We want a remote control dancing toy robot for next season, for children of about six and up. It's a little figure with a head, arms and legs. It drives forward and back, turns both ways and, at the press of a key, dances to its own music and lights. Its body has to move when it dances, not just roll about. Children should be able to pose the arms, and the arms should stay put. We expect to sell 100,000 a year. We're a toy maker that moulds its own plastic. The toolroom likes moulds that simply open and shut, with few sliding cores, and the assembly line is people with screwdrivers, so nothing should need adjusting.

Standing with its arms down, the robot has to fit a carton space 220 mm high, 150 wide and 95 deep. The remote is for small hands: 95 x 60 x 36 mm at most. Both together, with batteries, should stay under 450 g. It runs on table tops and hard floors, not carpet, at 0.12 m/s or better. It works at 4.5 V from ordinary shop batteries, takes about 4 W in normal play, and a set should last an hour. It should hear the remote from 4 m in front.

It will be leaned on, twisted and knocked over. Each limb and the head must take the toy standard's 0.34 N·m torque test, and the head a 50 N push straight down. A foot that gets jammed mustn't get hot. Battery covers must need a tool, and their screws mustn't get lost when a cover is off.

## Design

**What a child's hand and a table top ask for**

I allow 320 g for the robot and 65 g for the remote, with cells. The robot then weighs 3.1 N, 1.6 N a foot. A 50 N push on the head puts 25 N more on each foot. The 0.34 N·m twist sizes the joints and their stops.

**Making it dance with two motors**

1. **A gearmotor in each foot.** Real steps would need the weight over one sole. With the legs 32 mm from the middle and soles 19 mm in half-width, the body must shift at least 13 mm sideways, which takes more driven axes. One motor in the torso would have to drive past a moving hip and ankle. Two driven feet give all four directions directly.

2. **The feet swing the legs, and the legs turn the head.** Driving one foot ahead and the other back swings the passive legs ±10°, or 46.5 × sin 10° = 8 mm of foot travel each way. A finger on each leg, 9 mm above the hip axle, works an acetal rocker at 5.8 mm radius. That makes one leg go back as the other advances, and turns the head ±15°. A neck motor would add a drive and do no more.

3. **A spring brings the legs together.** The upper body, about 2.1 N, tends to splay them: 2.1 × 46.5 × sin 10° = 17 N·mm at the hips, about 12 at the rocker. A preloaded compression spring at 11 mm radius gives about 7 N·mm at the middle and 19 at a stop.

4. **A levelling link keeps each sole flat.** It is as long as the leg and parallel to it. Without it the body would tip about the ankles.

**Fitting the drive into a shoe**

5. **The motor lies lengthwise.** Across the shoe, a 130-size motor needs 25 + 2 + 9.5 = 36.5 mm, and a 38 mm shoe has 35 inside. A crown gear turns the drive through the right angle, and three spur stages follow: 3 × 2.6 × 2.6 × 2.4 = 48.7:1. A worm at 35 % efficiency would give 0.4 × 48.7 × 0.35 = 7 mN·m, less than the tyres can use.

6. **Tyres behind, a free roller at the toe.** With the weight over the ankle, the wheels carry 38.8/51.8 = 75 %, or 1.2 N a foot. A heel skid 0.5 mm off the floor catches the robot as it rocks back.

**Joints that survive twisting**

7. **Hips on steel.** Both legs turn on one hardened Ø4 axle through an acetal pelvis. Under the 50 N push its stress stays below 25 × 32 / 6.3 = 127 MPa, even if the rocker comes to bear on its middle. In the torque test a finger meets the pelvis with 340/9 = 38 N, about 15 MPa at its root.

8. **Arms posed by hand.** Two O-rings per arm, squeezed by a fifth or so, hold the pose. The shoulder swings 99° either way from hanging and the arm lifts 40°. A 3 × 8 mm acetal link joins arm and shoulder; the test twists its full section at about 18 MPa.

**Power, lamps and the remote**

9. **Three AA cells across the back.** At 0.6 A I count on 1.3 Ah from an AA and 0.5 Ah from an AAA: two hours against fifty minutes. C cells at 65 g each would bring the total to 385 − 69 + 195 = 511 g.

10. **The receiver sits in the crown dome,** the highest point, and looks ahead over the crown's edge. The dome and the visor are polycarbonate because they meet the floor in a fall. The chest lens lies behind the line from visor to toes, so polystyrene will do.

11. **A remote with two AAA cells.** Two AAs would add 23 g to a 65 g remote and widen a handle that is already 36 mm across. Five keys press carbon pills onto the board.

12. **Captive door screws.** A Ø1.6 waist sits in a Ø1.9 hole that the 2.3 mm thread can't fall back through.

**What each axis needs and gets**

- Wheels: the tyres slip at 1.2 N × 0.8 × 9 mm = 8.6 mN·m. The motor gives 0.4 × 48.7 × 0.62 = 12 mN·m, and 16 at the driver's 0.5 A limit. At 16, the output gear's teeth carry 2.7 N, about 9 MPa.
- Hips: overcoming the spring's 7 N·mm takes about 0.12 N at each foot. I estimate that the feet can push with 0.3 N before the whole robot turns instead; that is to be tested.
- Neck: turned by the rocker. Lugs on the neck take the test's 0.34 N·m at 340/(2 × 11.2) = 15 N each.
- Shoulder and lift: a 10 g arm needs about 2.5 mN·m to stay up. The rings should give several times that; to be tested, also after months of being squeezed.

**Making the pieces**

- Shells, keys and trim: injection-moulded ABS, mostly 1.5 to 1.8 mm thick, split so that the halves pull straight. Walls lean 0.55 to 0.7°; edges where the mould's halves shut on each other lean 4°. The torso's back, the pelvis and the rocker need slides.
- Gears, wheels, rollers and links: moulded acetal. The motor's pinion is PA6, which runs well on acetal. The tyres are TPE.
- Key pad: silicone, compression-moulded onto the pills.
- Axles and link rod: cold-formed from wire. Contacts: stamped and nickel-plated.
- Bought: motors, speaker, switch, receiver, lamps, gear pins, retainers, O-rings, cells and 44 tapping screws.

**Putting it together**

1. Stake the chest lens in the torso front; screw in the main board, then the pelvis with axle, rod, spring and rocker.
2. Load each gearcase, close it and press on the wheels. Close the shoe round it, then the leg round the shoe.
3. Push each leg onto the axle. Its retainer drops into a groove, while the rod's point finds the levelling link's funnel.
4. Build the head and arms, lay them in the torso front and plug in the leads. Only the two motors' plugs are alike; if they are swapped, the robot turns the wrong way, which a test of the keys shows.
5. Plug in the back's leads and close it, then add cells and door. Build the remote.

For service, the battery doors open with one screw each. Four more, two of them under the cells, open the torso.

**Check against the brief**

- Carton space: met, 199 × 134 × 83 mm.
- Remote: met, 85 × 53 × 32 mm, with the emitter's tip.
- Mass: estimated at 385 g; to be weighed.
- Speed: 164 rpm on 18 mm wheels gives 0.15 m/s; to be tested, also on tired cells: at 3.5 V, in proportion, it's down to 0.12, and less would call for a lower gear ratio.
- Power: about 0.6 A, or 2.7 W, is expected on average, and 2 × 0.4 × 4.5 + 0.5 = 4.1 W, lamps aside, with both motors at their rated current and the speaker at full power; to be tested. Short peaks of 1.2 A reach 5.4 W.
- One hour's play and 4 m range: to be tested.
- Torque test: the finger's 15 MPa stands against about 40 for ABS, the link's 18 in shear against about 35 for acetal. The link at its 4.8 mm pivot hole and the split shoulder pegs have still to be worked out; whole joints are to be tested.
- 50 N on the head: to be tested. The head lands first on the rocker, whose foot bears on the pelvis with a narrow step (50/4.5 = 11 MPa). After 0.1 mm of give the foot also meets the hip axle, and after 0.2 mm the head meets the torso.
- Falls and a jammed foot: to be tested. The driver's current limit is there for the jam, but leaves 1 W in the motor. How warm the shoe gets must be worked out; too warm calls for a time-out.
- Battery covers: met, one captive screw each.
- Music and lights: the dance key, speaker and lenses are drawn; the robot's lamps, tune and dance program aren't in the model yet.
- Assembly: no step adjusts anything, though some need a press, glue or solder. Whether unmatched motors drive straight is to be tested.
- Volume and tooling: the processes suit 100,000 a year; not costed.

Weak spots that stay open: the cells sit high, so the angle at which the robot tips has to be worked out. The feet can push against each other only lightly before the whole robot turns, so the spring must stay weak. Starts and stops have to be ramped over 0.3 s, or the levelling links' play shows. The low heel rules out carpet.

design.py (build123d, millimetres) builds the pieces and their assembly, and ends with product, the parts list, where each made piece names the folder of its shop programs. Its other words: bodies: what moves as one, the first standing still; joins: how the copies of a body hold; joints: a tree, each at 0 in the pose drawn; holds_by: the pair that keeps a setting, or hand, or load; stops: copies that meet at the end of a range; loops: pins that close a linkage; couples: gears, screws, belts and cables; rolls: how it runs on the floor; springs: their two ends; cables: drawn only; order: each copy with the way it comes from, and how far; show: about six seconds of the product at work; along: threaded on before the wire is fixed; beside: lies by the product; window: a spring in windows of both bodies; bends: pressed aside as the other moves; yearly: how many are made in a year; spec: the ratings, loads, sizes and flows of such a product; drives: what moves each axis. Part 1 of 3:

FILE: design.py
"""Dancing toy robot with its infrared remote. x: the robot's left, y: its back, z: up."""
import math
from functools import cache
from itertools import accumulate

from build123d import *


# Outer forms. A row is (height, x from, x to, y from, y to, fullness); fullness 2 is an ellipse, a pair is (front, back).
TORSO_ROWS = ((51.5, -2, 2, -2.5, 1.5, 2), (52.5, -11, 11, -12.5, 9, 2.1), (55, -18.5, 18.5, -19.5, 14, 2.2), (60, -25.5, 25.5, -25, 18, 2.3),
              (68, -31, 31, -29, 20.5, 2.4), (78, -33.5, 33.5, -31, 21.5, 2.4), (90, -34, 34, -31, 22, 2.5), (100, -32.5, 32.5, -28.5, 21.5, 2.7),
              (110, -29.5, 29.5, -23.5, 19.5, 3), (117, -26, 26, -20, 17.5, 3), (120.5, -23, 23, -17.5, 15.5, 3), (121.7, -18, 18, -13.5, 12, 2.8),
              (122, -10, 10, -8, 7, 2.4), (122.2, -2, 2, -1.5, 1.5, 2))
LEG_ROWS = ((4, -23, 23.5, -28, 24, 2.5), (12, -22.8, 23.5, -28, 24, 2.5), (20, -22.3, 23, -27, 23.5, 2.4), (30, -20.3, 20.7, -24, 20.5, 2.3),
            (38, -16.8, 16.8, -20, 16, 2.3), (44, -13.2, 13.2, -16.5, 11.5, 2.4), (46, -12.2, 12.2, -15.6, 10.3, 2.4), (48, -12.2, 12.3, -15.7, 10.3, 2.4),
            (53, -12.3, 12.5, -16, 10.5, 2.4), (57.5, -12, 12, -15.5, 10, 2.4), (59.5, -11.2, 11.2, -14.7, 9, 2.3), (62, -11.8, 11.8, -15.2, 9.3, 2.2),
            (66, -12.1, 12.1, -15.5, 9.5, 2.1), (72, -10.7, 10.7, -14.2, 8, 2.1), (76.5, -6.7, 6.7, -10, 3.8, 2), (78.5, -1, 1, -4, -2, 2))
SHOE_ROWS = ((0, -16.5, 16.5, -43.5, 25, (2.6, 3.5)), (3, -18.2, 18.2, -45.6, 27, (2.6, 3.5)), (6, -18.9, 18.9, -46, 27.5, (2.6, 3.5)),
             (11, -19, 19, -45.3, 27.5, (2.6, 3.5)), (16, -18.5, 18.5, -43.3, 27, (2.6, 3.3)),
             (20, -17.5, 17.5, -40, 26, (2.8, 3)), (23, -15.2, 15.2, -35, 23.8, 2.9), (25, -12.2, 12.2, -27, 21, 2.6), (26.4, -9.5, 9.5, -19.5, 17.5, 2.4),
             (27.6, -6.2, 6.2, -12, 10.5, 2.2), (28.2, -1, 1, -2.5, 0.5, 2))
ARM_ROWS = ((-27, 12.5, 26.5, -7.5, 7.5, 2.4), (-24, 10.5, 28.5, -9.3, 9.3, 2.4), (-18, 6, 30.3, -11.2, 11.2, 2.4), (-12, 2.5, 30, -11.6, 11.6, 2.4),
            (-6, 1, 27.5, -11, 11, 2.3), (0, 2, 22.5, -9.5, 9.5, 2.2), (4.5, 4, 16, -6.3, 6.3, 2.1), (6.7, 8, 10, -1, 1, 2))
HAND_ROWS = ((-43, 21, 23, -1.5, 1.5, 2), (-42, 16.5, 26, -6.5, 6.5, 2.6), (-39, 12.5, 27.7, -8.7, 8.7, 2.8), (-34, 10.5, 28, -9.2, 9.2, 2.8),
             (-29, 11.8, 27.7, -8.3, 8.3, 2.7), (-26, 14, 26.5, -6.6, 6.6, 2.4), (-23, 15, 26, -5.8, 5.8, 2.3))
REMOTE_ROWS = ((0, -2, 2, 10.5, 14, 2), (0.3, -8, 8, 5, 20.5, 2.6), (1.3, -12.5, 12.5, 0.5, 25.5, (3.4, 3)), (4.5, -14.8, 14.8, -2, 28, (3.6, 3)), (12, -16.3, 16.3, -2.5, 29, (3.6, 2.9)),
               (22, -17, 17, -2.5, 29.5, (3.6, 2.8)), (34, -16, 16, -2.5, 29.5, (3.6, 2.8)), (41, -15, 15, -2.5, 28.5, (3.6, 2.8)), (44, -16.5, 16.5, -2.5, 28.3, (3.6, 2.8)),
               (50, -21, 21, -2.5, 29.5, (3.4, 2.8)), (60, -23.3, 23.3, -2.5, 30, (3.2, 2.8)), (70, -21, 21, -1, 28.2, (3, 2.8)), (77, -15, 15, 2.5, 23, 2.5),
               (81, -8, 8, 6.5, 18, 2.2), (82.3, -1.5, 1.5, 11, 13, 2))  # along the remote: (length, x from, x to, z from, z to, fullness below and above)

# Axes
HEAD_Z, NECK_SWING = 157, 15
SHOULDER_X, SHOULDER_Z, ARM_LEAN, ARM_LIFT = 35, 110, 9, 40
LEG_X, HIP_Z, ANKLE_Z, HIP_SWING = 32, 65, 18.5, 10
REMOTE_AT, REMOTE_TURN = (60, -88.5, 0), -26

# Moulding and screws: 2.3 mm tapping screws in cored bosses
WALL, THIN, PLAY = 1.8, 1.5, 0.2
DRAFT, SLIGHT, SHUT_OFF = 0.7, 0.55, 4  # degrees: on walls; on ribs, pins and seats; on a window's edge, where the mould's halves shut on each other
CORNER_R = 0.8  # inside corners between walls
SCREW_D, PILOT_D, CLEAR_D, BOSS_D, WELL_D, TUBE_D, SPIGOT_D, SPIGOT_H, SEAT = 2.3, 1.84, 2.6, 4.8, 4.9, 7.2, 3.9, 0.9, 2.4
COLLAR_D = 6.5
CAPTIVE_L, WAIST_D, WAIST_L, CAPTIVE_HOLE = 8, 1.6, 2.2, 1.9  # a door's screw is driven through its narrow hole once, and then stays in it
STUD_D, STUD_HEAD_D, STUD_HEAD_H = 2.2, 3.6, 0.9
BOARD_T = 1.2

# Head, about its centre
HEAD_A, HEAD_R, HEAD_FULL, HEAD_SIDE, HEAD_BASE = 46.8, 36.6, 2.15, 41.5, -34.6
EYE_X, EYE_Z, EYE_R, BRIDGE_R = 19.6, 0.5, 16.3, 19.7
VISOR_SINK, VISOR_RISE, EYE_BALL_R, EYE_BALL, EYE_WINDOW_D = 0.8, 0.8, 21, (14.3, -16.2, EYE_Z), 22
DIMPLE_PITCH, DIMPLE_R, DIMPLE_DEPTH = 3, 2.1, 0.35
VISOR_STUDS = ((0, -32.2, EYE_Z + 8), (0, -32.2, EYE_Z - 8), (33, -21.5, EYE_Z), (-33, -21.5, EYE_Z))
CROWN = ((0, -25.9), (7, -24.8), (12.5, -21.6), (16.8, -16.3), (20, -8), (21.3, 0), (20.1, 8), (16.5, 16), (9, 21), (0, 22.5))
CROWN_BAND = ((0, -31), (8, -30), (15, -26.8), (21.3, -21), (26, -10), (27.3, 0), (26, 10), (22, 19), (12.5, 26), (0, 28))
CROWN_TAB = (19.8, 23.6, 29.2)  # x from, x to, underside
MOUTH = ((0, -20.5), (13.5, -20.5), (12, -24.5), (0, -26))
RELIEF, SHELF_Z, SHELF_HALF = 0.6, 22.5, 9
DOME_D, DOME_R, DOME_TOP, DOME_FLANGE_D = 25, 17, 41.7, 28.4
EAR_D, EAR_FLANGE_D, EAR_FLANGE, EAR_TIP, EAR_BOSS_D, EAR_RING_X = 34.6, 37, (38.6, 39.8), 50, 16.6, 37
EAR_GROOVE_D = 38.4  # leaves room for the gate's vestige on the ear's flange
NECK_D, NECK_BORE, NECK_FLANGE_D, NECK_FLANGE, NECK_END, NECK_LUG = 16, 12.6, 19, (-38.6, -37.1), -41.5, (12.4, 3)
WIRE_D, WIRE_GRIP, NECK_GRIP_Z, SHOE_GRIP_Y = 0.9, 0.7, -24, -19.4  # ribs pinch the leads before their solder joints
HEAD_SCREWS = tuple((x, -9, z) for x in (-29, 29) for z in (-21, 21))
EYE_BOARD, EYE_BOARD_Y, EYE_BOARD_SCREW = (52, 14), -24, 7.5
EYE_PADS, RECEIVER_AT, RECEIVER_LEAD, SPEAKER_TAGS, LEAD_PITCH = ((-1.5, -4.5), (1.5, -4.5)), (0, 1.2, 32.3), (-1.2, -4), (4, 9, 4.5), 2.54
SPEAKER_D, SPEAKER_Y, SPEAKER_RIM, SPEAKER_SCREW, GRILLE_D, GRILLE_STEP = 27, 28.5, 2.5, 16.1, 1.8, 4.6

# Torso, from the floor
LENS = ((0, 108.7), (11, 107.7), (19, 105.5), (22.8, 101), (24, 96), (22, 90.5), (16.5, 83.5), (9.5, 76.7), (4.5, 74.3), (0, 73.7))
LENS_BALL, LENS_R, LENS_T = (0, 18.3, 84.5), 50.4, 1.6
LENS_STUDS = ((17.5, -22, 99), (-17.5, -22, 99), (0, -27.6, 79))
YOKE = ((0, 110.9), (12.4, 112.8), (17.2, 109.5), (28, 111.5), (34, 112), (34, 120.3), (15.3, 120.3), (14, 118), (0, 116.3))
FLANK = ((38, 90.5), (31.5, 89.5), (26, 86.5), (21, 81), (18.8, 74), (17.5, 67), (14, 60.5), (8, 55), (8, 45), (38, 45))
DOT_AT, DOT_R = (17, -18.6, 113.1), 2.8
HIP_OPENING, HIP_OPENING_X = ((0, 80.3), (-7, 79.8), (-15, 76), (-21, 71.5), (-20.7, 61), (-18.5, 54), (-18.5, 45), (12.5, 45), (12.3, 60), (11.3, 70), (9.3, 75), (6, 78.3)), 19
TORSO_SCREWS = ((-15, -9, 112), (15, -9, 112), (-11, -9, 59), (11, -9, 59))
BEARING_X, PEG_D, RING_GAP, STOP_Z, STOP_LUG, RING_RAMP = (24.6, 26.2), 8, 1.15, 4.3, (8.5, 3), 0.4
SOCKET_RELIEF = (0.5, 6)  # deep, and its start above the shoulder's axis
MAIN_BOARD, MAIN_BOARD_AT, MAIN_BOARD_SCREW = (44, 28), (0, -17, 92.5), (17.5, -3.5)
# Sockets, all beside the rocker's post: x, y on the board, series, pins. Only the two motors' plugs are alike, so no lead fits where it would do harm
PLUG_PITCH = {"PH": 2, "ZH": 1.5, "PicoBlade": 1.25}  # JST PH, JST ZH and Molex PicoBlade
PLUGS = {"speaker": (-17, 9.5, "PicoBlade", 2), "receiver": (-8.5, 9.5, "PH", 3), "eyes": (10.5, 9.5, "ZH", 3), "left motor": (-14, -10, "ZH", 2), "battery": (-6, -10, "PH", 2),
         "switch": (6.5, -10, "PicoBlade", 3), "right motor": (14, -10, "ZH", 2)}
SWITCH_AT, SWITCH_BODY, SWITCH_KNOB, SWITCH_TRAVEL = (0, 12.9, 59.3), (8.6, 4, 4.3), 2, 2  # SS-12D00 slide switch
# Three AA cells (IEC R6, 14.5 x 50.5) lie across the back
AA_D, AA_L, AAA_D, AAA_L = 14.3, 50.3, 10.3, 44.3
CELL_Y, CELL_Z, CELL_PITCH, CELL_SPRING, CELL_SPRING_D, CELL_SPRING_WIRE = 19, 93.5, 14.6, 3.7, 4.2, 0.4
BAY_X, BAY_Z, BAY_FLOOR, BAY_RIM, DOOR_Y, DOOR_TAB_X, DOOR_SCREW = 27.45, (71.3, 115.7), 11.7, 23, 28, 12, (0, 23, 66.3)
CONTACT_T, CONTACT_H, BRIDGE_W, TERMINAL_W, SMALL_TERMINAL_W, TAG_W, TAG_L, CONTACT_Y = 0.4, 9, 23.6, 12.6, 8, 2.6, 5.5, 13.3
SMALL_BRIDGE_W, CONTACT_PAST = 21, (BRIDGE_W - CELL_PITCH) / 2  # each plate runs so far past its cell's axis that the lips clear a 5.5 mm nub
DOOR_TAB, KEEPER = (8, 1.6, 3.1), (12.4, 4.7, 1.8)  # a tab: wide, thick, its end above the bay; a keeper: wide, deep, its underside above the bay
TERMINAL_TAG = TERMINAL_W / 2 - 1.2 - TAG_W / 2
CONTACT_R, BARB = 0.3, (0.2, 1, 2.5, 0.2)  # a barb on each end of a bridge: proud, its ramp from and to, its radius

# Hips
PELVIS_X, PELVIS_WEB, PELVIS_Z, PELVIS_FLOOR, PELVIS_SCREW = (15.4, 18.2), (-19, -17), (64.7, 77), (67.3, 68.7), (11.5, 74.5)
HIP_AXLE, LINK_ROD, PIN_PLAY = (4, 76, 0.8), (3, 70, 1.1), 0.1  # steel pins through the pelvis, knurled in its left cheek: diameter, length, point; the play of what turns on them
HUB_OUTSIDE, RETAINER_X, RETAINER_D, RETAINER_T = 7.2, -1.2, 9, 0.3
HIP_GROOVE = (3.7, LEG_X + RETAINER_X + 0.2, LEG_X + RETAINER_X + 1.2)  # for each retainer's teeth: diameter, from and to along the axle
LINK_OFFSET, LINK_T, LINK_W, LINK_EYES, LINK_FUNNEL = (-9, 5.5), 3.2, 3.8, (5, 5.3), 4.4
FINGER_D, FINGER_ROOT_D, FINGER_R, FORK_R, POST_D, POST_FOOT_D, POST_BEARING_Z, BLADE_T, BLADE_TOP = 3.2, 5.4, 9, 5.83, 4, 3, 110.3, 2, 118.2
SPRING_D, SPRING_WIRE, SPRING_L, SPRING_ARM, SPRING_Z = 4, 0.35, 10, 11, 75.3
FINGER_Z, LINK_TOP = HIP_Z + FINGER_R, (LINK_OFFSET[0], HIP_Z + LINK_OFFSET[1])

# Legs, about their own seam
LEG_WALL = 1.6
ARCH = ((-40, 0), (-40, 37), (-23.5, 30.7), (-17.5, 26.3), (-13, 19), (-10.6, 7.5), (6, 8), (10.5, 13), (12.5, 21), (16, 26.6), (21, 30.1), (40, 37), (40, 0))
CUFF = ((-35, 2), (-35, 44), (-19.5, 39.5), (-14.5, 34), (-10.5, 27), (-8.8, 19), (-6, 11.5), (0, 9.8), (6, 11.5), (8.8, 19), (10, 28), (13, 35), (18, 39), (35, 42), (35, 2))
THIGH_PAD, SHIN_STRIP = (-11.5, 5.5, 47, 57.3), (-5.5, 3.5, 29.5, 43)
VENTS = ((-15, 38.2), (-12.4, 34), (11.6, 37.5), (9.6, 33.3))
HIP_SCREW, BOOT_SCREWS, LEG_WIRE = (0, -15.5, 68), ((0, -16, 35), (0, 8.7, 41)), (4.5, 59.8)
CREASES, HIP_MARK_AT, CHEVRON = (46, 59.5), (-3, 65.5), ((0, 1.6), (1.3, 0.8), (4.6, -4.6), (3.7, -5.2), (0.6, -0.2), (0, 0.2))
DISC_D, DISC_X, DISC_T, DISC_PEG_D, ANKLE_D, ANKLE_X = 15, 22.7, 1.5, 4, 7, (16.6, 19)

# Shoes and gearboxes
SOLE_Z, HEEL_SKID = 1.4, (22.8, 0.5)
BUMPER, WELT = ((-52, 5), (-52, 12.8), (-33, 12.3), (-27, 14.5), (-23, 20), (-19.5, 20), (-21.5, 5)), ((-52, -2), (-52, 3.8), (-14, 3.8), (-13, -2))
TOE_AXLE, ROLLER_D, ROLLER_HALF, ROLLER_PIN_D, HEEL_SCREW = (-38.8, 5), 10, 3, 4.5, (0, 21.2, 19.4)
HEEL_WEB, HEEL_WEB_LEAN = 3, 42
WHEEL_D, HUB_D, WHEEL_X, PIN_D = 18, 14, (9.2, 12.8), 2
MODULE, BACKLASH, MOTOR_TEETH, CROWN_TEETH, PINION_TEETH, STEP_TEETH, OUTPUT_TEETH, SHIFT, MOTOR_SHIFT = 0.5, 0.06, 8, 24, 10, 26, 24, 0.2, 0.4
AXLE_AT, CROWN_AT, IDLER_LEAN = (13, WHEEL_D / 2), (5.5, 13), 12
STEP_SPAN = MODULE * (PINION_TEETH + STEP_TEETH) / 2
IDLER_AT = (CROWN_AT[0] + STEP_SPAN * math.sin(math.radians(IDLER_LEAN)), CROWN_AT[1] + STEP_SPAN * math.cos(math.radians(IDLER_LEAN)))
MOTOR_AT, MOTOR_D, MOTOR_FLATS, MOTOR_L = (2, -7.4, CROWN_AT[1]), 20, 15, 25  # 130-size can motor
MOTOR_TAGS, MOTOR_PINION_Y = (3.5, 22.5), -3
CASE_X, CASE_ROOM, CASE_PEGS, CASE_PEG_D = 8, 6.2, ((-2, 12), (12.5, 21.5)), 3
CASE_WELLS = ((CROWN_AT, 14.7), (IDLER_AT, 14.3), (AXLE_AT, 13.2))
ANKLE_PIN = (LINK_OFFSET[0], ANKLE_Z + LINK_OFFSET[1])
CASE_SCREWS = ((-3.2, 6.3), (-2.2, 25.6))
CROWN_X, IDLER_X, STEP_X, OUTPUT_X, GEAR_FACE, PINION_FACE = 6.05, 1.2, -1.4, -3.55, 1.5, 3.1  # the second step gear clears the motor's pinion through all its end play
OUTPUT_FACE, TIGHT = 2.45, 0.05
CROWN_GATE_R, GATE_GROOVE = 2.5, (1.5, 0.5)  # the vestige of the crown gear's gate runs in a groove of the lid: wide, deep
WHEEL_SEAT_D, GEAR_SEAT_D, AXLE_COLLAR = 1.8, 2.4, (3, 0.6)  # the wheels' knurls pass freely through the gear and the case

# Arms, about the shoulder's centre
BALL_R, BALL_FLAT, ARM_END, ARM_LINK_T, ARM_LINK_W, ARM_LINK_WAY, PIVOT_D, PIVOT_RING = 11.5, -8.7, -25, 3, 8, -18, 4.6, 0.8
ARM_SCREWS = ((17.1, -5.6), (18.5, -16))
STRIPE = ((11.3, -18), (19, -14.8), (25, -9.3), (27.8, -15), (25, -17.6), (12.5, -19.7))
BALL_NOTCH = ((-2.7, 4.5), (-0.5, 4.5), (2.8, -4), (0.5, -6.8), (-1, -5))
WRIST_X, WRIST_T, WRIST_W, PLATE_X, PLATE_Z, HAND_POCKET = 22, 3.5, 9, 26.3, -33.5, (5.5, 5.5)
PLATE_ROWS = ((-1, -8.1, 8.1, -7.9, 7.9, 4.5), (2, -7.5, 7.5, -7.3, 7.3, 4.5), (4, -6.4, 6.4, -6.4, 6.4, 3.6), (5.2, -3.6, 3.6, -3.8, 3.8, 2.5), (5.6, -0.8, 0.8, -0.8, 0.8, 2))
LONG_FINGERS, SHORT_FINGERS, KNUCKLE_Z, FINGER_TIP, THUMB = (-1.1, 2.7), (-5, 6.1), -45, (17, -48.2), ((16.5, -5.5, -35), (11, -5.5, -43.2))

# Remote, lying on its back, from the middle of its base
REMOTE_SEAM, KEYS_Y, ROUND_KEY_Y, ROUND_KEY_D, KEY_TOP, KEY_CURVE, KEY_SEAT, KEY_CEILING, KEY_TRAVEL = 12, 59, 32, 7.5, 31.7, 62, 26.6, 28.4, 1
ARROW_KEY = ((4.2, 10), (5.5, 2.6), (3.3, 2.6), (1.7, 4.6))
SIDE_KEY_X, SIDE_KEY = 7.2, (8.2, 8.6)
DOMES = ((0, KEYS_Y + 7.3), (0, KEYS_Y - 7.3), (10.8, KEYS_Y), (-10.8, KEYS_Y), (0, ROUND_KEY_Y))
GRIP, GRIP_GROOVES, GRIP_PEGS, TRIM_SINK, TRIM_RISE = ((8.2, 21), (9.3, 30), (12.5, 37), (17.5, 41), (23, 40), (24, 21), (22, 3), (14, 3.6), (9.8, 10.5)), (12.5, 19, 25.5, 32), (12, 31), 0.7, 0.9
NOSE = ((0, 77.5), (9, 77.5), (14, 75), (23, 75), (23, 90), (0, 90))
POD_Y, POD_X, POD_D, LAMP_Y, EMITTER_Y = 60, 23.3, 16.4, 73, 76.5
BASE_PANEL, BASE_PANEL_R = (-12, 12, 1.2, 24.8), 8.5
REMOTE_SCREWS = ((-12.5, 69.5, 17), (12.5, 69.5, 17), (-5.4, 14.5, 17), (5.4, 14.5, 17))
REMOTE_BOARD, REMOTE_BOARD_Z, REMOTE_BOARD_SCREWS = ((10.5, 20), (10.5, 47), (15.5, 53), (15.5, 63), (9, 66), (5.5, 75.2)), 21.6, (24, 42.5)
CELL_PADS, EMITTER_PADS, LAMP_Z = (8, 45), (3.8, 69.8), 21.9
KEY_PAD, PAD_T = ((4.5, 27.5), (4.5, 46), (15, 55), (15, 63), (4.5, 70.5)), 0.8
PILL_D, PILL_T, PILL_GAP, BUTTON_D, KEY_RIB = 3, 0.5, 0.6, 4.4, 2
KEY_LEGS, KEY_LEG_D = {"arrow": ((-4.2, 3.6), (4.2, 3.6)), "side": ((8, -6.2), (8, 6.2))}, 1.3  # they land on the board at the end of the stroke
# Two AAA cells (IEC R03, 10.5 x 44.5)
SMALL_BAY, SMALL_BAY_Y, SMALL_CELL_X, SMALL_CELL_Z, SMALL_BAY_ROOF, SMALL_DOOR_Y, SMALL_DOOR_SCREW = 11.2, (10, 58.9), 5.4, 7, 12.4, 5.5, (0, 64, 3.4)


# ---------------------------------------------------------------- Features that many pieces share

ADD, CUT, KEEP = Mode.ADD, Mode.SUBTRACT, Mode.INTERSECT
FRONT = Plane((0, 0, 0), x_dir=(1, 0, 0), z_dir=(0, -1, 0))  # sketches in (x, z), extruded toward the front
PLAN = Plane.XY
AHEAD, BACK, LEFT, RIGHT, UP, DOWN = (Vector(v) for v in ((0, -1, 0), (0, 1, 0), (1, 0, 0), (-1, 0, 0), (0, 0, 1), (0, 0, -1)))
SIDE = Plane.YZ  # sketches in (y, z), extruded toward +x


def eased(rows, count):
    """Rows at even steps on a smooth curve through the given ones."""
    rows = [(*r[:5], *(r[5] if isinstance(r[5], tuple) else (r[5], r[5]))) for r in rows]
    steps = [math.hypot(b[0] - a[0], max(abs(v - u) for u, v in zip(a[1:5], b[1:5]))) for a, b in zip(rows, rows[1:])]
    rates = [[(v - u) / h for u, v in zip(a, b)] for a, b, h in zip(rows, rows[1:], steps)]
    inner = [[(p * k + q * h) / (h + k) for p, q in zip(a, b)] for a, b, h, k in zip(rates, rates[1:], steps, steps[1:])]
    slopes, starts, out = [rates[0], *inner, rates[-1]], [0, *accumulate(steps)], []
    for i in range(count):
        s = starts[-1] * i / (count - 1)
        k = max(j for j in range(len(steps)) if starts[j] <= s)
        t, h = (s - starts[k]) / steps[k], steps[k]
        out.append([(1 + 2 * t) * (1 - t) ** 2 * a + t * (1 - t) ** 2 * h * p + t * t * (3 - 2 * t) * b + t * t * (t - 1) * h * q
                    for a, b, p, q in zip(rows[k], rows[k + 1], slopes[k], slopes[k + 1])])
    return out


@cache
def skin(rows, grow=0.0, mid_x=None, mid_y=None, count=24, around=24):
    """A smooth body lofted through rows, grown by an even amount; it is widest on mid_x or mid_y, its parting."""
    rings = []
    for z, x0, x1, y0, y1, front, back in eased(rows, count):
        cx, cy, ring = (x0 + x1) / 2 if mid_x is None else mid_x, (y0 + y1) / 2 if mid_y is None else mid_y, []
        for k in range(around):
            c, s = math.cos(turn := math.tau * (k + 4) / around), math.sin(turn)
            n = back if s > 0 else front
            r = (abs(c) ** n + abs(s) ** n) ** (-1 / n)
            ring.append(Vector(cx + r * c * (x1 - cx if c > 0 else cx - x0), cy + r * s * (y1 - cy if s > 0 else cy - y0), z))
        rings.append(ring)
    wires = []
    for i, ring in enumerate(rings):
        below, above = rings[max(i - 1, 0)], rings[min(i + 1, count - 1)]
        points = [p + (ring[(k + 1) % around] - ring[k - 1]).cross(above[k] - below[k]).normalized() * grow for k, p in enumerate(ring)]
        if i in (0, count - 1):
            points = [Vector(p.X, p.Y, sum(q.Z for q in points) / around) for p in points]
        wires.append(Wire([Edge.make_spline(points, periodic=True, parameters=list(range(around + 1)))]))
    return Solid.make_loft(wires)


def box(x0, x1, y0, y1, z0, z1):
    return Solid.make_box(abs(x1 - x0), abs(y1 - y0), abs(z1 - z0), Plane((min(x0, x1), min(y0, y1), min(z0, z1))))


def across(u, v, start, end, d, taper=0.0):
    """A round along x through (y, z)."""
    return rod((start, u, v), (end, u, v), d, taper)


def rod(a, b, d, taper=0.0):
    """A round from a to b, d across at a and opening toward b by taper degrees."""
    a, run = Vector(a), Vector(b) - Vector(a)
    if not taper:
        return Solid.make_cylinder(d / 2, run.length, Plane(a, z_dir=run))
    return Solid.make_cone(d / 2, d / 2 + run.length * math.tan(math.radians(taper)), run.length, Plane(a, z_dir=run))


def ball(at, r, pole=(0, 0, 1), seam=None):
    return Solid.make_sphere(r, Plane(at, x_dir=seam, z_dir=pole))


def outline(*points, r=0.0, both=False, smooth=False):
    """A face through points, with corners of radius r; both: the points are its right half; smooth: on a spline."""
    with BuildSketch(mode=Mode.PRIVATE) as shape:
        with BuildLine():
            if smooth and both:
                mirror(Spline(*points, tangents=((1, 0), (-1, 0)), tangent_scalars=(1, 1)), Plane.YZ)
            elif smooth:
                Spline(*points, periodic=True)
            else:
                Polyline(*points, *((-u, v) for u, v in reversed(points) if both and u), close=True)
        make_face()
        if r:
            fillet(shape.vertices(), r)
    return shape.sketch.face()


def oblong(u0, u1, v0, v1, r=0.0):
    return outline((u0, v0), (u1, v0), (u1, v1), (u0, v1), r=r)


def disc(u, v, d):
    return Face(Wire.make_circle(d / 2, Plane((u, v, 0))))


def prism(plane, face, start, end, taper=0.0):
    """The face, drawn on plane, extruded from start to end; it narrows toward end by taper degrees, or widens if that is negative."""
    solid = Solid.extrude(face, (0, 0, end - start))
    if taper:
        solid = solid.draft(solid.faces().sort_by(Axis.Z)[1:-1], Plane((0, 0, 0), z_dir=(0, 0, end - start)), taper)
    return solid.moved(plane.offset(start).location)


def turned(axis, *points, r=0.0):
    """A solid of revolution about X or Z through the points (along, radius)."""
    plane = Plane.XY.rotated((-50, 0, 0)) if axis == Axis.X else Plane((0, 0, 0), x_dir=(0, 0, 1), z_dir=(0.6, -0.8, 0))
    return Solid.revolve(outline(*points, r=r).moved(plane.location), 360, axis)


def half(way, at=0.0):
    """All that lies beyond the parting, seen along way."""
    return Solid.make_box(400, 400, 200, Plane(Vector(way) * at, z_dir=way)).moved(Location(Plane((0, 0, 0), z_dir=way).from_local_coords((-200, -200, 0))))


def pilot(at, way, depth):
    """The cored hole in which a screw cuts its thread."""
    return rod(Vector(at) - Vector(way) * 2, Vector(at) + Vector(way) * depth, PILOT_D + 0.02, -SLIGHT)


def boss(at, way, reach=30, d=BOSS_D, lead=0.0):
    """A cored boss whose face is at; it runs along way into the wall."""
    at, way = Vector(at), Vector(way)
    return rod(at - way * lead, at + way * reach, d, DRAFT) - pilot(at, way, reach + 1)


def tube(at, way, reach=40, lead=0.0):
    """The wall of a screw's well."""
    return rod(Vector(at) - Vector(way) * lead, Vector(at) + Vector(way) * reach, TUBE_D, DRAFT)


def spigots(places, way, high=SPIGOT_H):
    """Each boss enters the other half and locates it."""
    add([rod(at, at - way * high, SPIGOT_D, -1) - rod(at + way * 0.1, at - way * 9, PILOT_D - 0.01, SLIGHT) for at in map(Vector, places)])


def wells(places, way, reach=45, spigot=True):
    """Counterbored screw holes, sunk from outside against way."""
    way = Vector(way)
    add([rod(at - way * 0.5, at + way * 3, CLEAR_D).fuse(rod(at + way * SEAT, at + way * reach, WELL_D, DRAFT),
         *[rod(at + way * (SPIGOT_H + 0.1), at - way * 0.5, SPIGOT_D + 0.1, 3)] * spigot) for at in map(Vector, places)], mode=CUT)


def studs(places, root, staked):
    """Studs toward +y that are melted over behind the wall at places, or still stand proud by the same volume."""
    for at in map(Vector, places):
        proud = STUD_HEAD_H * (1 if staked else (STUD_HEAD_D / STUD_D) ** 2)
        add(rod(at + Vector(0, proud, 0), at - Vector(0, 12, 0), STUD_D - 0.02 * proud, 0.6) & root)
        if staked:
            add(rod(at, at + Vector(0, proud, 0), STUD_HEAD_D))


def pair(solid):
    """A feature and its twin on the other side."""
    return [solid, solid.mirror(Plane.YZ)]


def hex_grid(pitch, reach):
    return [((i + j % 2 / 2) * pitch, j * pitch * math.sqrt(3) / 2) for j in range(-reach, reach + 1) for i in range(-reach, reach + 1)]


def dimple(centre, r, x, z):
    """A small round pit in a spherical lens that faces the front."""
    way = Vector(x - centre[0], -math.sqrt(r * r - (x - centre[0]) ** 2 - (z - centre[2]) ** 2), z - centre[2]).normalized()
    return ball(Vector(centre) + way * (r + DIMPLE_R - DIMPLE_DEPTH), DIMPLE_R, pole=way.cross(UP), seam=way)


def torso_skin(grow=0.0):
    return skin(TORSO_ROWS, grow, mid_y=0, count=30)


def leg_skin(grow=0.0):
    return skin(LEG_ROWS, grow, mid_x=0, count=48, around=20)


def shoe_skin(grow=0.0):
    return skin(SHOE_ROWS, grow, mid_x=0, count=26, around=28)


def arm_skin(grow=0.0):
    return skin(ARM_ROWS, grow, mid_y=0, count=16, around=20)


def hand_skin(grow=0.0):
    return skin(HAND_ROWS, grow, mid_x=22, count=16, around=20)


@cache
def remote_skin(grow=0.0):
    return skin(REMOTE_ROWS, grow, mid_y=REMOTE_SEAM, count=44).transform_shape(Plane((0, 0, 0), x_dir=(-1, 0, 0), z_dir=(0, 1, 0)).reverse_transform)


@cache
def head_skin(grow=0.0):
    """A barrel about the ears' axis."""
    a, r, reach = HEAD_A + grow, HEAD_R + grow, HEAD_SIDE + 1 + grow
    points = [(x := reach * math.sin(k * 0.18) / math.sin(6 * 0.18), r * (1 - abs(x / a) ** HEAD_FULL) ** (1 / HEAD_FULL)) for k in range(-6, 7)]
    with BuildPart() as barrel:
        with BuildSketch(Plane.XY.rotated((-50, 0, 0))):
            with BuildLine():
                Spline(*points)
                Polyline(points[-1], (reach, 0), (-reach, 0), points[0])
            make_face()
        revolve(axis=Axis.X)
    return barrel.part


# ---------------------------------------------------------------- Head

@cache
def goggles(grow=0.0):
    with BuildSketch() as shape:
        with Locations((EYE_X, EYE_Z), (-EYE_X, EYE_Z)):
            Circle(EYE_R + grow)
        rise = math.sqrt((EYE_R + BRIDGE_R) ** 2 - EYE_X ** 2)
        with Locations((0, EYE_Z)):
            Polygon((-EYE_X, 0), (0, -rise), (EYE_X, 0), (0, rise), align=None)
        with Locations((0, EYE_Z + rise), (0, EYE_Z - rise)):
            Circle(BRIDGE_R - grow + 0.01, mode=CUT)
    return shape.sketch.face()


def crown_outline(grow=0.0):
    return outline(*((x + grow * x / 20, y + grow * y / 21) for x, y in CROWN), both=True, smooth=True)


def crown_opening(grow=0.0):
    return prism(PLAN, crown_outline(grow), 21, 50)


def head_bounds(grow=0.0):
    """The flats for the ears and the neck, with their draft."""
    return prism(FRONT, oblong(-HEAD_SIDE - grow, HEAD_SIDE + grow, HEAD_BASE - grow, 60), 0, 45, DRAFT)


@cache
def head_half():
    """What the front and rear shells share, drawn as the front and still solid: raised rims round the ears, and the flanged neck with its lugs."""
    with BuildPart() as shell:
        add(head_skin())
        add([head_skin(RELIEF - 0.1) & half(way, EAR_RING_X) for way in (LEFT, RIGHT)])
        add(head_bounds(), mode=KEEP)
        add(turned(Axis.Z, (NECK_END, 0), (NECK_END, NECK_D / 2), (NECK_FLANGE[0], NECK_D / 2), (NECK_FLANGE[0] + 0.1, NECK_FLANGE_D / 2), (NECK_FLANGE[1] - 0.1, NECK_FLANGE_D / 2),
                   (NECK_FLANGE[1], NECK_D / 2), (HEAD_BASE + 1, NECK_D / 2), (HEAD_BASE + 1, 0)) & half(AHEAD))
        add(box(-NECK_LUG[0], NECK_LUG[0], -NECK_LUG[1], 0, NECK_FLANGE[0] + 0.1, NECK_FLANGE[1] - 0.1))  # its lugs meet the torso's stops, which spares the rocker
    return shell.part


def head_room(way, features, seats=()):
    """The inside of one shell, less its ribs and bosses, and the speaker's seat; in the rear shell their roots are rounded."""
    side = -way.Y
    shelf = prism(FRONT, oblong(-SHELF_HALF, SHELF_HALF, SHELF_Z - 1.3, SHELF_Z), side * 0.2, side * 30, -DRAFT)
    grip = prism(FRONT, oblong(-6.5, 6.5, NECK_GRIP_Z - 0.6, NECK_GRIP_Z + 0.6), side * WIRE_GRIP / 2, side * 30, -SLIGHT)
    with BuildPart() as room:
        add(head_skin(-WALL))
        add([shelf, grip, *seats], mode=CUT)
        if way == BACK:
            fillet(room.edges(Select.NEW), CORNER_R)
        add(prism(FRONT, oblong(-EAR_RING_X - 0.2, EAR_RING_X + 0.2, HEAD_BASE + WALL, 60), -side, side * 45, DRAFT), mode=KEEP)
        add(pair(prism(FRONT, oblong(SHELF_HALF - 2.4, SHELF_HALF - 1.2, SHELF_Z - 8.3, SHELF_Z - 0.7), side * 9, side * 35, -SLIGHT)), mode=CUT)  # they bear a hand on the dome
        add(features, mode=CUT)
    return room.part


def head_openings():
    ear = turned(Axis.X, (30, 0), (30, EAR_D / 2 - 0.6), (EAR_FLANGE[0] - 0.25, EAR_D / 2 - 0.6), (EAR_FLANGE[0] - 0.1, EAR_GROOVE_D / 2), (EAR_FLANGE[1] + 0.1, EAR_GROOVE_D / 2),
                 (EAR_FLANGE[1] + 0.25, EAR_D / 2 + 0.1), (45, EAR_D / 2 + 0.1), (45, 0))
    add([*pair(ear), rod((0, 0, NECK_END - 1), (0, 0, HEAD_BASE + 4), NECK_BORE)], mode=CUT)
    add(box(-BLADE_T / 2 - 0.05, BLADE_T / 2 + 0.05, -12, 12, NECK_END - 1, BLADE_TOP - HEAD_Z + 0.2), mode=CUT)  # takes the rocker's blade
    add(prism(PLAN, oblong(-3.2, 3.2, -2, 2, r=1), SHELF_Z - 3, SHELF_Z + 2), mode=CUT)  # the receiver's leads


def head_outside(way):
    band = outline(*((x, -way.Y * y) for x, y in CROWN_BAND), both=True, smooth=True)
    shell = head_half() + (head_skin(RELIEF) & prism(PLAN, band, 15, 50) & half(AHEAD))
    add(shell if way == AHEAD else shell.mirror(Plane.XZ))
    add(crown_opening(0.1) - head_skin(-WALL - 0.5), mode=CUT)


@cache
def make_head_front():
    inside = [boss(at, AHEAD) for at in HEAD_SCREWS] + [boss((x, EYE_BOARD_Y, EYE_Z), AHEAD) for x in (-EYE_BOARD_SCREW, EYE_BOARD_SCREW)]
    inside += [rod(at, Vector(at) + AHEAD * 9, STUD_HEAD_D + 1, 3) for at in VISOR_STUDS]
    with BuildPart() as shell:
        head_outside(AHEAD)
        add(prism(FRONT, goggles(0.15), 10, 45) - head_skin(-VISOR_SINK), mode=CUT)
        fillet([edge for edge in shell.edges(Select.NEW) if edge.length > 2], 0.2)  # the recess's lip has no feather edge
        add(prism(FRONT, outline(*MOUTH, both=True), 15, 45) - head_skin(-0.5), mode=CUT)
        add(head_room(AHEAD, inside), mode=CUT)
        head_openings()
        add([rod((x, -20, EYE_Z), (x, -45, EYE_Z), EYE_WINDOW_D - 3, DRAFT) for x in (-EYE_X, EYE_X)], mode=CUT)
        add([rod(Vector(at) + BACK, Vector(at) + AHEAD * 12, STUD_D + PLAY) for at in VISOR_STUDS], mode=CUT)
        spigots(HEAD_SCREWS, AHEAD)
    return shell.part


@cache
def make_head_rear():
    seat = rod((0, SPEAKER_Y - 2, 0), (0, 40, 0), SPEAKER_D + 2.8, DRAFT).cut(rod((0, SPEAKER_Y, 0), (0, 20, 0), SPEAKER_D + PLAY, 2), rod((0, 20, 0), (0, 41, 0), SPEAKER_D - 2, -DRAFT))
    clamps = [boss((x, SPEAKER_Y - SPEAKER_RIM, 0), BACK) for x in (-SPEAKER_SCREW, SPEAKER_SCREW)]
    with BuildPart() as shell:
        head_outside(BACK)
        add(head_room(BACK, clamps, [seat]), mode=CUT)
        add([tube(at, BACK) & head_skin(-WALL / 2) for at in HEAD_SCREWS])
        head_openings()
        wells(HEAD_SCREWS, BACK)
        with BuildSketch(FRONT.offset(-30)):
            Circle(GRILLE_D / 2)
            for ring in (1, 2):
                with PolarLocations(ring * GRILLE_STEP, ring * 6):
                    Circle(GRILLE_D / 2)
        extrude(amount=-10, mode=CUT)
    return shell.part


def eye_balls(grow=0.0):
    return [ball((s * EYE_BALL[0], *EYE_BALL[1:]), EYE_BALL_R + grow, seam=(0, 1, 0)) for s in (1, -1)]


@cache
def make_visor(staked=True):
    """Goggles with a bulge over each eye; the dimples spread the light."""
    with BuildPart() as visor:
        add(head_skin(VISOR_RISE))
        add(prism(FRONT, goggles(), 10, 45), mode=KEEP)
        for s, eye in zip((1, -1), eye_balls()):
            add(eye & rod((s * EYE_X, -15, EYE_Z), (s * EYE_X, -45, EYE_Z), 2 * EYE_R - 1))
        add(head_skin(-VISOR_SINK + 0.05), mode=CUT)
        for s, eye in zip((1, -1), eye_balls(-THIN)):
            add(eye & rod((s * EYE_X, -15, EYE_Z), (s * EYE_X, -45, EYE_Z), EYE_WINDOW_D + 1.4), mode=CUT)
        add([dimple((s * EYE_BALL[0], *EYE_BALL[1:]), EYE_BALL_R, s * (EYE_X + u), EYE_Z + v)
             for s in (1, -1) for u, v in hex_grid(DIMPLE_PITCH, 5) if math.hypot(u, v) < EYE_WINDOW_D / 2 and u > -8], mode=CUT)
        studs(VISOR_STUDS, head_skin(), staked)
    return visor.part


@cache
def make_crown_plate():
    """It stands on the dome's flange, and a tab on each side lies under the shells' seam."""
    x0, x1, z = CROWN_TAB
    with BuildPart() as plate:
        add(head_skin(RELIEF + 0.2) & crown_opening())
        add(head_skin(RELIEF + 0.2 - WALL).cut(*pair(box(x0, x1, -2.5, 2.5, z + 0.4, 40))), mode=CUT)
        add(rod((0, 0, SHELF_Z + 1.4), (0, 0, 40), DOME_FLANGE_D - 0.2, DRAFT) & head_skin(-0.3))
        fillet(plate.edges(Select.NEW), CORNER_R)
        add(pair(box(x0, x1, -2.5, 2.5, z, 34) & head_skin(-WALL - 0.1)))
        add(rod((0, 0, 40), (0, 0, SHELF_Z), DOME_D + PLAY, DRAFT), mode=CUT)
    return plate.part


@cache
def make_crown_dome():
    """The infrared window. A rib holds the receiver above the crown's rim, and two feet astride the shelf keep it facing ahead."""
    centre = (0, 0, DOME_TOP - DOME_R)
    with BuildPart() as dome:
        add(rod((0, 0, 42), (0, 0, SHELF_Z + 0.1), DOME_D - 0.1, DRAFT) & ball(centre, DOME_R))
        add(rod((0, 0, SHELF_Z + 0.1), (0, 0, SHELF_Z + 1.35), DOME_FLANGE_D))
        with BuildSketch(Plane.XZ) as hollow:
            r = (DOME_D - 0.1) / 2 - THIN
            Polygon((0, SHELF_Z - 1), (r + (43 - SHELF_Z) * math.tan(math.radians(DRAFT)), SHELF_Z - 1), (r, 42), (0, 42), align=None)
            with Locations((0, centre[2])):
                Circle(DOME_R - THIN, mode=KEEP)
            fillet(hollow.vertices().sort_by(Axis.Y)[-2], 2 * CORNER_R)
        revolve(axis=Axis.Z, mode=CUT)
        _, y, z = RECEIVER_AT
        add(prism(PLAN, oblong(-2.8, 2.8, y + 0.06, y + 1.1), z + 1, DOME_TOP, -SLIGHT) & ball(centre, DOME_R - THIN / 2))
        add(pair(box(SHELF_HALF + 0.35, SHELF_HALF + 1.75, 6.5, 8.3, SHELF_Z - 1.2, SHELF_Z + 0.2)))
    return dome.part


@cache
def make_ear_cap():
    r, (a, b), hub = EAR_D / 2, EAR_FLANGE, EAR_BOSS_D / 2
    with BuildPart() as ear:
        with BuildSketch():
            with BuildLine():
                Polyline((a, r - THIN), (a, EAR_FLANGE_D / 2), (b, EAR_FLANGE_D / 2), (b, r), (42.2, r - 0.1))
                ThreePointArc((42.2, r - 0.1), (45.2, 13.8), (47.6, hub + 0.2))
                Polyline((47.6, hub + 0.2), (EAR_TIP - 0.5, hub), (EAR_TIP, hub - 0.5), (EAR_TIP, 5.2), (EAR_TIP - 0.8, 4.9), (EAR_TIP - 0.8, 3.4), (EAR_TIP - 0.1, 3), (EAR_TIP - 0.1, 0),
                         (EAR_TIP - 2, 0), (EAR_TIP - 2, hub - 1.6), (46.4, hub - 1.2))
                ThreePointArc((46.4, hub - 1.2), (44, 12.9), (41.6, r - THIN - 0.1))
                Line((41.6, r - THIN - 0.1), (a, r - THIN))
            make_face()
        revolve(axis=Axis.X)
    return ear.part


# ---------------------------------------------------------------- Torso

def lens_outline(grow=0.0):
    middle = (LENS[0][1] + LENS[-1][1]) / 2 + 3
    return outline(*((x + grow * x / (r := math.hypot(x, z - middle)), z + grow * (z - middle) / r) for x, z in LENS), both=True, smooth=True)


def lens_ball(grow=0.0):
    return ball(LENS_BALL, LENS_R + grow, seam=(0, 1, 0))


def shoulder_ball(grow=0.0):
    """The shoulder's outer form, about its centre."""
    flat, r = BALL_FLAT - grow, BALL_R + grow
    with BuildPart() as form:
        with BuildSketch(Plane.XY.rotated((-50, 0, 0))):
            with BuildLine():
                Polyline((r, 0), (flat - 0.15, 0), (flat + 0.35, r - 1.9))
                TangentArc((0, r), (flat + 0.35, r - 1.9), tangent=(-1, 0))
                RadiusArc((0, r), (r, 0), r)
            make_face()
        revolve(axis=Axis.X)
    return form.part


def shoulder_socket(side):
    """Its flat bears the ball; above the bearing, where it runs out into the skin, it leans."""
    x, (deep, above) = BEARING_X[1], SOCKET_RELIEF
    socket = shoulder_ball(0.4).moved(Location((SHOULDER_X, 0, SHOULDER_Z))) & prism(FRONT, oblong(x - 0.02, 60, 90, 130), -side, side * 20, 0.6)
    return socket + (prism(FRONT, oblong(x - deep, 60, SHOULDER_Z + above, 130), -side, side * 20, SHUT_OFF) & across(0, SHOULDER_Z, x - 1, x + 1, 2 * BALL_R - 2.9))


def hip_opening(side):
    # Its inner edge leans, as the mould's halves shut on each other there
    return prism(SIDE, outline(*HIP_OPENING), 10, 45) & prism(FRONT, oblong(HIP_OPENING_X - 0.4, 42, 47, 95), -side, side * 30, SHUT_OFF)


def torso_outside(way):
    side = -way.Y
    add(torso_skin() & prism(FRONT, oblong(-60, 60, TORSO_ROWS[0][0] + 0.15, TORSO_ROWS[-1][0] - 0.3), 0, side * 45, 1))
    add(torso_skin(RELIEF) & prism(FRONT, outline(*YOKE, both=True), 0, side * 40, DRAFT))
    add([flank - torso_skin(-RELIEF) for flank in pair(prism(FRONT, outline(*FLANK), -side, side * 40, -DRAFT))], mode=CUT)


def torso_room(way):
    return torso_skin(-WALL) & prism(FRONT, oblong(-60, 60, TORSO_ROWS[0][0] + WALL + 0.15, 130), way.Y, -way.Y * 45, 1)


def torso_ribs(way, reach):
    """The shoulders' bearing plates with their stops, the neck's stops and the rocker's upper bearing. A ramp at each plate's seam and bore squeezes the friction ring as it goes in."""
    side, (a, b) = -way.Y, BEARING_X
    ramp = prism(PLAN, outline((a - 0.2, side * 1.5), (a + 2.5 * RING_RAMP, side * 1.5), (a - 0.2, -side * 2.1)), 100, 130)
    plate = prism(FRONT, oblong(a, b, SHOULDER_Z - 7, 125), -side, side * reach, -SLIGHT).cut(ramp, across(0, SHOULDER_Z, a + RING_RAMP + 0.2, a - 0.5, PEG_D + PLAY - 0.4, 45))
    stop = prism(FRONT, oblong(a - 3.2, a + 0.5, SHOULDER_Z + STOP_Z, SHOULDER_Z + STOP_Z + 2.2), side * 5.6, side * reach, -SLIGHT)
    x, y, _ = Vector(*NECK_LUG).rotate(Axis.Z, NECK_SWING)
    neck_stop = prism(FRONT, oblong(x - 0.8, x + 0.8, HEAD_Z + NECK_FLANGE[0] - 0.1, 125), side * y, side * (reach + 8), -SLIGHT)
    return [*pair(plate), *pair(stop), *pair(neck_stop), prism(FRONT, oblong(-4.3, 4.3, POST_BEARING_Z - 0.6, POST_BEARING_Z + 0.6), -side, side * reach, -SLIGHT)]


def torso_openings(way):
    return [*pair(hip_opening(-way.Y)), *pair(shoulder_socket(-way.Y)), *pair(across(0, SHOULDER_Z, 20, 30, PEG_D + PLAY)),
            rod((0, 0, 118), (0, 0, 125), NECK_D + PLAY), rod((0, 0, 107), (0, 0, 113), POST_D + PLAY)]


@cache
def make_torso_front():
    with BuildPart() as room:
        add(torso_room(AHEAD))
        add(prism(FRONT, lens_outline(1.6), 10, 40) - lens_ball(-LENS_T - 1.4), mode=CUT)  # the dish behind the lens
        add(torso_ribs(AHEAD, 28), mode=CUT)
        add([boss(at, AHEAD) for at in TORSO_SCREWS] + [rod(at, Vector(at) + AHEAD * 8, STUD_HEAD_D + 1, 3) for at in LENS_STUDS], mode=CUT)
        add(pair(boss((PELVIS_SCREW[0], PELVIS_WEB[0], PELVIS_SCREW[1]), AHEAD)), mode=CUT)
        add(pair(prism(FRONT, oblong(PELVIS_X[0] + 0.7, PELVIS_X[1] - 0.7, 50, HIP_Z - 5.15), -1, 22, -SLIGHT)), mode=CUT)  # they take a pull on the legs
        add(pair(boss(Vector(MAIN_BOARD_AT) + (MAIN_BOARD_SCREW[0], 0, MAIN_BOARD_SCREW[1]), AHEAD, 12) - (lens_ball(9) - lens_ball(-LENS_T - 0.7))), mode=CUT)
    with BuildPart() as shell:
        torso_outside(AHEAD)
        add(pair(ball(DOT_AT, DOT_R, pole=(1, 0, 0), seam=(0, 1, 0))))
        add(prism(FRONT, lens_outline(0.15), 10, 40) - lens_ball(-LENS_T - 0.05), mode=CUT)
        add(room.part, mode=CUT)
        add(torso_openings(AHEAD), mode=CUT)
        with BuildSketch(FRONT.offset(20)):
            with Locations((0, MAIN_BOARD_AT[2])):
                Ellipse(12.5, 9.5)
        extrude(amount=15, mode=CUT)  # lets the chest lamp through
        add([rod(Vector(at) + BACK, Vector(at) + AHEAD * 12, STUD_D + PLAY) for at in LENS_STUDS], mode=CUT)
        spigots(TORSO_SCREWS, AHEAD)
    return shell.part


def bay_room(grow=0.0):
    """The cells' bay; its lower edge is bevelled to clear the hips, and the corners of its floor are round."""
    (z0, z1), y = BAY_Z, BAY_FLOOR - grow
    bevel = outline((y, z0 + 4.8 - grow * 0.4), (y + 8.5, z0 - 4.8 - grow * 0.4), (45, z0 - 9), (45, z1 + 9), (y, z1 + 9))
    bay = prism(FRONT, oblong(-BAY_X - grow, BAY_X + grow, z0 - grow, z1 + grow), 1 - y, -35, -SLIGHT) & prism(SIDE, bevel, -40, 40)
    return bay if grow else bay.fillet(CORNER_R, bay.edges().filter_by_position(Axis.Y, 0, 30))

def bay_contacts():
    """(side, z from, z to) of each contact plate: the two terminals, then the two bridges."""
    low, high, middle = CELL_Z - CELL_PITCH - CONTACT_PAST, CELL_Z + CELL_PITCH + CONTACT_PAST, CELL_PITCH / 2
    return ((1, low, low + TERMINAL_W), (-1, high - TERMINAL_W, high),
            (-1, CELL_Z - middle - BRIDGE_W / 2, CELL_Z - middle + BRIDGE_W / 2), (1, CELL_Z + middle - BRIDGE_W / 2, CELL_Z + middle + BRIDGE_W / 2))


def bay_tags():
    """(x, z) of the terminals' solder tags."""
    (_, _, plus), (_, minus, _), *_ = bay_contacts()
    return (BAY_X - 0.25, plus - 1.2 - TAG_W / 2), (0.25 - BAY_X, minus + 1.2 + TAG_W / 2)


def door_slots():
    wide, thick, _ = DOOR_TAB
    return pair(box(DOOR_TAB_X - wide / 2 - 0.1, DOOR_TAB_X + wide / 2 + 0.1, BAY_RIM, BAY_RIM + thick + PLAY, BAY_Z[1] + 1.2, 140))


@cache
def make_torso_rear():
    (z0, z1), (_, switch_y, switch_z), (wide, deep, high) = BAY_Z, SWITCH_AT, SWITCH_BODY
    with BuildPart() as room:
        add(torso_room(BACK))
        add([bay_room(THIN), *torso_ribs(BACK, 12)], mode=CUT)
        add(prism(FRONT, oblong(-wide / 2 - 1.3, wide / 2 + 1.3, switch_z - high / 2 - 1.3, switch_z + high / 2 + 1.3), deep - 1 - switch_y, -25, -DRAFT), mode=CUT)
        add(pair(prism(FRONT, oblong(PELVIS_X[0] + 0.7, PELVIS_X[1] - 0.5, PELVIS_Z[1] + 0.2, PELVIS_Z[1] + 5.7), -4.8, -12, -SLIGHT)), mode=CUT)  # the body bears on the pelvis here
        add(rod((0, BAY_RIM - 8.5, DOOR_SCREW[2]), (0, 25, DOOR_SCREW[2]), BOSS_D, DRAFT), mode=CUT)
    with BuildPart() as shell:
        torso_outside(BACK)
        add(prism(FRONT, oblong(-BAY_X - 1.8, BAY_X + 1.8, z0 - 1.8, z1 + 1.8, r=1.5), 0, -BAY_RIM, SLIGHT))
        add(rod(DOOR_SCREW, Vector(DOOR_SCREW) + AHEAD * 7, BOSS_D + 0.4, DRAFT))
        x0, x1 = DOOR_TAB_X - KEEPER[0] / 2, DOOR_TAB_X + KEEPER[0] / 2
        add(pair(prism(FRONT, oblong(x0 - 0.3, x1 + 0.3, z1 + 1, z1 + 3.5), -11, -BAY_RIM, DRAFT)))  # keepers for the door's tabs
        add(pair(prism(FRONT, oblong(x0, x1, z1 + KEEPER[2], z1 + 3.2), -BAY_RIM, -BAY_RIM - KEEPER[1], SLIGHT)))
        add(room.part, mode=CUT)
        add([tube(at, BACK, 30) & torso_skin(-WALL / 2) for at in TORSO_SCREWS])
        add([bay_room(), *door_slots()], mode=CUT)
        for s, a, b in bay_contacts():  # each plate slides in behind two lips, which are lower than a cell's nub
            add([prism(FRONT, oblong(s * (BAY_X - 1.15), s * (BAY_X + 0.6), z - 0.85 + 0.35 * k, z + 0.85 + 0.35 * k), 0.5 - BAY_RIM, 0.5 - BAY_FLOOR, -SLIGHT) for z, k in ((a, -1), (b, 1))])
            add(prism(FRONT, oblong(s * (BAY_X - 0.07 - CONTACT_T), s * (BAY_X - 0.03), a + 0.04, b - 0.04), -CONTACT_Y, -BAY_RIM, -SLIGHT), mode=CUT)
        add([box(x - math.copysign(0.8, x), math.copysign(BAY_X, x), BAY_FLOOR - 3, CONTACT_Y + 0.1, z - TAG_W / 2 - 0.2, z + TAG_W / 2 + 0.2) for x, z in bay_tags()], mode=CUT)
        add([prism(FRONT, oblong(-8, 8, z - 0.6, z + 0.6), -BAY_FLOOR - 2.8, 0.5 - BAY_FLOOR, -1) for z in (CELL_Z - CELL_PITCH / 2, CELL_Z + CELL_PITCH / 2)])
        add(torso_openings(BACK), mode=CUT)
        wells(TORSO_SCREWS[:2], BACK, 21.5)
        wells(TORSO_SCREWS[2:], BACK)
        add(pilot(DOOR_SCREW, AHEAD, 7.3), mode=CUT)
        add(prism(FRONT, oblong(-wide / 2 - 0.05, wide / 2 + 0.05, switch_z - high / 2 - 0.05, switch_z + high / 2 + 0.05), -switch_y, deep - switch_y), mode=CUT)
        add(prism(FRONT, oblong(-wide / 2, wide / 2, switch_z - high / 2, switch_z + high / 2, r=1), -switch_y - 1.2, -25, -2), mode=CUT)
        slot = (SWITCH_KNOB + SWITCH_TRAVEL) / 2 + 0.3
        add(box(-slot, slot, switch_y - 1, switch_y + 2, switch_z - SWITCH_KNOB / 2 - 0.3, switch_z + SWITCH_KNOB / 2 + 0.3), mode=CUT)
    return shell.part


@cache
def make_chest_lens(staked=True):
    field = lens_outline(-1.9)
    pits = [(x, z + 91) for x, z in hex_grid(DIMPLE_PITCH, 10) if field.is_inside((x, z + 91, 0))]
    with BuildPart() as lens:
        add(lens_ball() & prism(FRONT, lens_outline(), 10, 40))
        add(lens_ball(-LENS_T), mode=CUT)
        add([dimple(LENS_BALL, LENS_R, x, z) for x, z in pits], mode=CUT)
        studs(LENS_STUDS, lens_ball(-0.5), staked)
    return lens.part


@cache
def make_battery_door():
    (z0, z1), y = BAY_Z, BAY_RIM + 0.05

    def tray(inset, start, end):
        rim, top = oblong(inset - 29, 29 - inset, z0 - 1.5 + inset, z1 + 1.5 - inset, r=2 - inset), oblong(inset - 27.4, 27.4 - inset, z0 + 0.6 + inset, z1 - 0.6 - inset, r=3 - inset)
        return Solid.make_loft([face.outer_wire().moved(FRONT.offset(-at).location) for face, at in ((rim, start), (top, end))], ruled=True)

    with BuildPart() as door:
        add(tray(0, y, DOOR_Y))
        add(prism(FRONT, oblong(-4.2, 4.2, DOOR_SCREW[2] - 4.2, z0 + 2, r=3), -y, 0.6 - DOOR_Y, DRAFT))  # the screw's tab, with a rim round the head
        add(prism(FRONT, oblong(-2.8, 2.8, DOOR_SCREW[2] - 2.8, z0 - 1.8, r=1.8), -y - THIN, -DOOR_Y, -DRAFT), mode=CUT)
        add(pair(box(DOOR_TAB_X - DOOR_TAB[0] / 2, DOOR_TAB_X + DOOR_TAB[0] / 2, y, y + DOOR_TAB[1], z1 - 0.3, z1 + DOOR_TAB[2])))
        add(tray(1.3, y - 0.1, DOOR_Y - 1.5), mode=CUT)
        add(pair(box(BAY_X - 1, BAY_X + 0.45, y, y + 2.9, z0 + 3, z1 - 3)))  # keeps the contact plates in their slots
        with BuildSketch(FRONT.offset(-DOOR_Y)):
            with Locations((0, CELL_Z - 8)), GridLocations(1, 6, 1, 3):
                SlotOverall(36, 2.4)
        extrude(amount=-RELIEF)
        add(rod(Vector(DOOR_SCREW) + AHEAD, Vector(DOOR_SCREW) + BACK * 3, CAPTIVE_HOLE), mode=CUT)
    return door.part


def contact_outline(wide, tag=None):
    """A contact plate, flat, as corners with their radii. A terminal's solder tag hangs below it at tag, and its lead keeps it in; a bridge has barbs that bite into the ends of its slot."""
    end, (proud, start, tip, r) = wide / 2, BARB
    leg = [(tag - TAG_W / 2, 0), (tag - TAG_W / 2, -TAG_L), (tag + TAG_W / 2, -TAG_L), (tag + TAG_W / 2, 0)] if tag is not None else []
    barb = [] if leg else [(end, start, r), (end + proud, tip, r), (end - 1.5 * r, tip, r), (end, 2 * tip - start, r)]
    edge = [(end, 0, CONTACT_R), *barb, (end, CONTACT_H, CONTACT_R)]
    return [*((x, y, CONTACT_R) for x, y in leg), *edge, *((-x, y, radius) for x, y, radius in reversed(edge))]


def contact(wide, tag=None):
    with BuildPart() as plate:
        with BuildSketch() as blank:
            corners = contact_outline(wide, tag)
            add(outline(*((x, y) for x, y, _ in corners)))
            for x, y, r in corners:
                fillet(blank.vertices().sort_by_distance((x, y))[0], r)
            with Locations((0, CONTACT_H - 1.3)):
                Circle(0.6, mode=CUT)  # the die's pilot
            if tag is not None:
                with Locations((tag, 1.4 - TAG_L)):
                    Circle(0.6, mode=CUT)
        extrude(amount=CONTACT_T)
    return plate.part


def make_bridge_contact():
    return contact(BRIDGE_W)


def make_remote_bridge():
    return contact(SMALL_BRIDGE_W)


def make_terminal_contact():
    return contact(TERMINAL_W, TERMINAL_TAG)


def make_remote_terminal():
    return contact(SMALL_TERMINAL_W, 0)


def coil(d, wire, length):
    with BuildPart() as spring:
        with BuildSketch():
            Circle(d / 2)
            Circle(d / 2 - wire, mode=CUT)
        extrude(amount=length)
    return spring.part


def make_cell_spring():
    return coil(CELL_SPRING_D, CELL_SPRING_WIRE, CELL_SPRING)


def make_centring_spring():
    return coil(SPRING_D, SPRING_WIRE, SPRING_L)


def pelvis_gap():
    return prism(FRONT, oblong(0.1 - PELVIS_X[0], PELVIS_X[0] - 0.1, 30, 110), -PELVIS_WEB[1], -40, -SLIGHT)


def pelvis_holes():
    x, z = PELVIS_SCREW
    return pair(rod((x, PELVIS_WEB[1] + 0.1, z), (x, PELVIS_WEB[0] - 0.3, z), CLEAR_D))
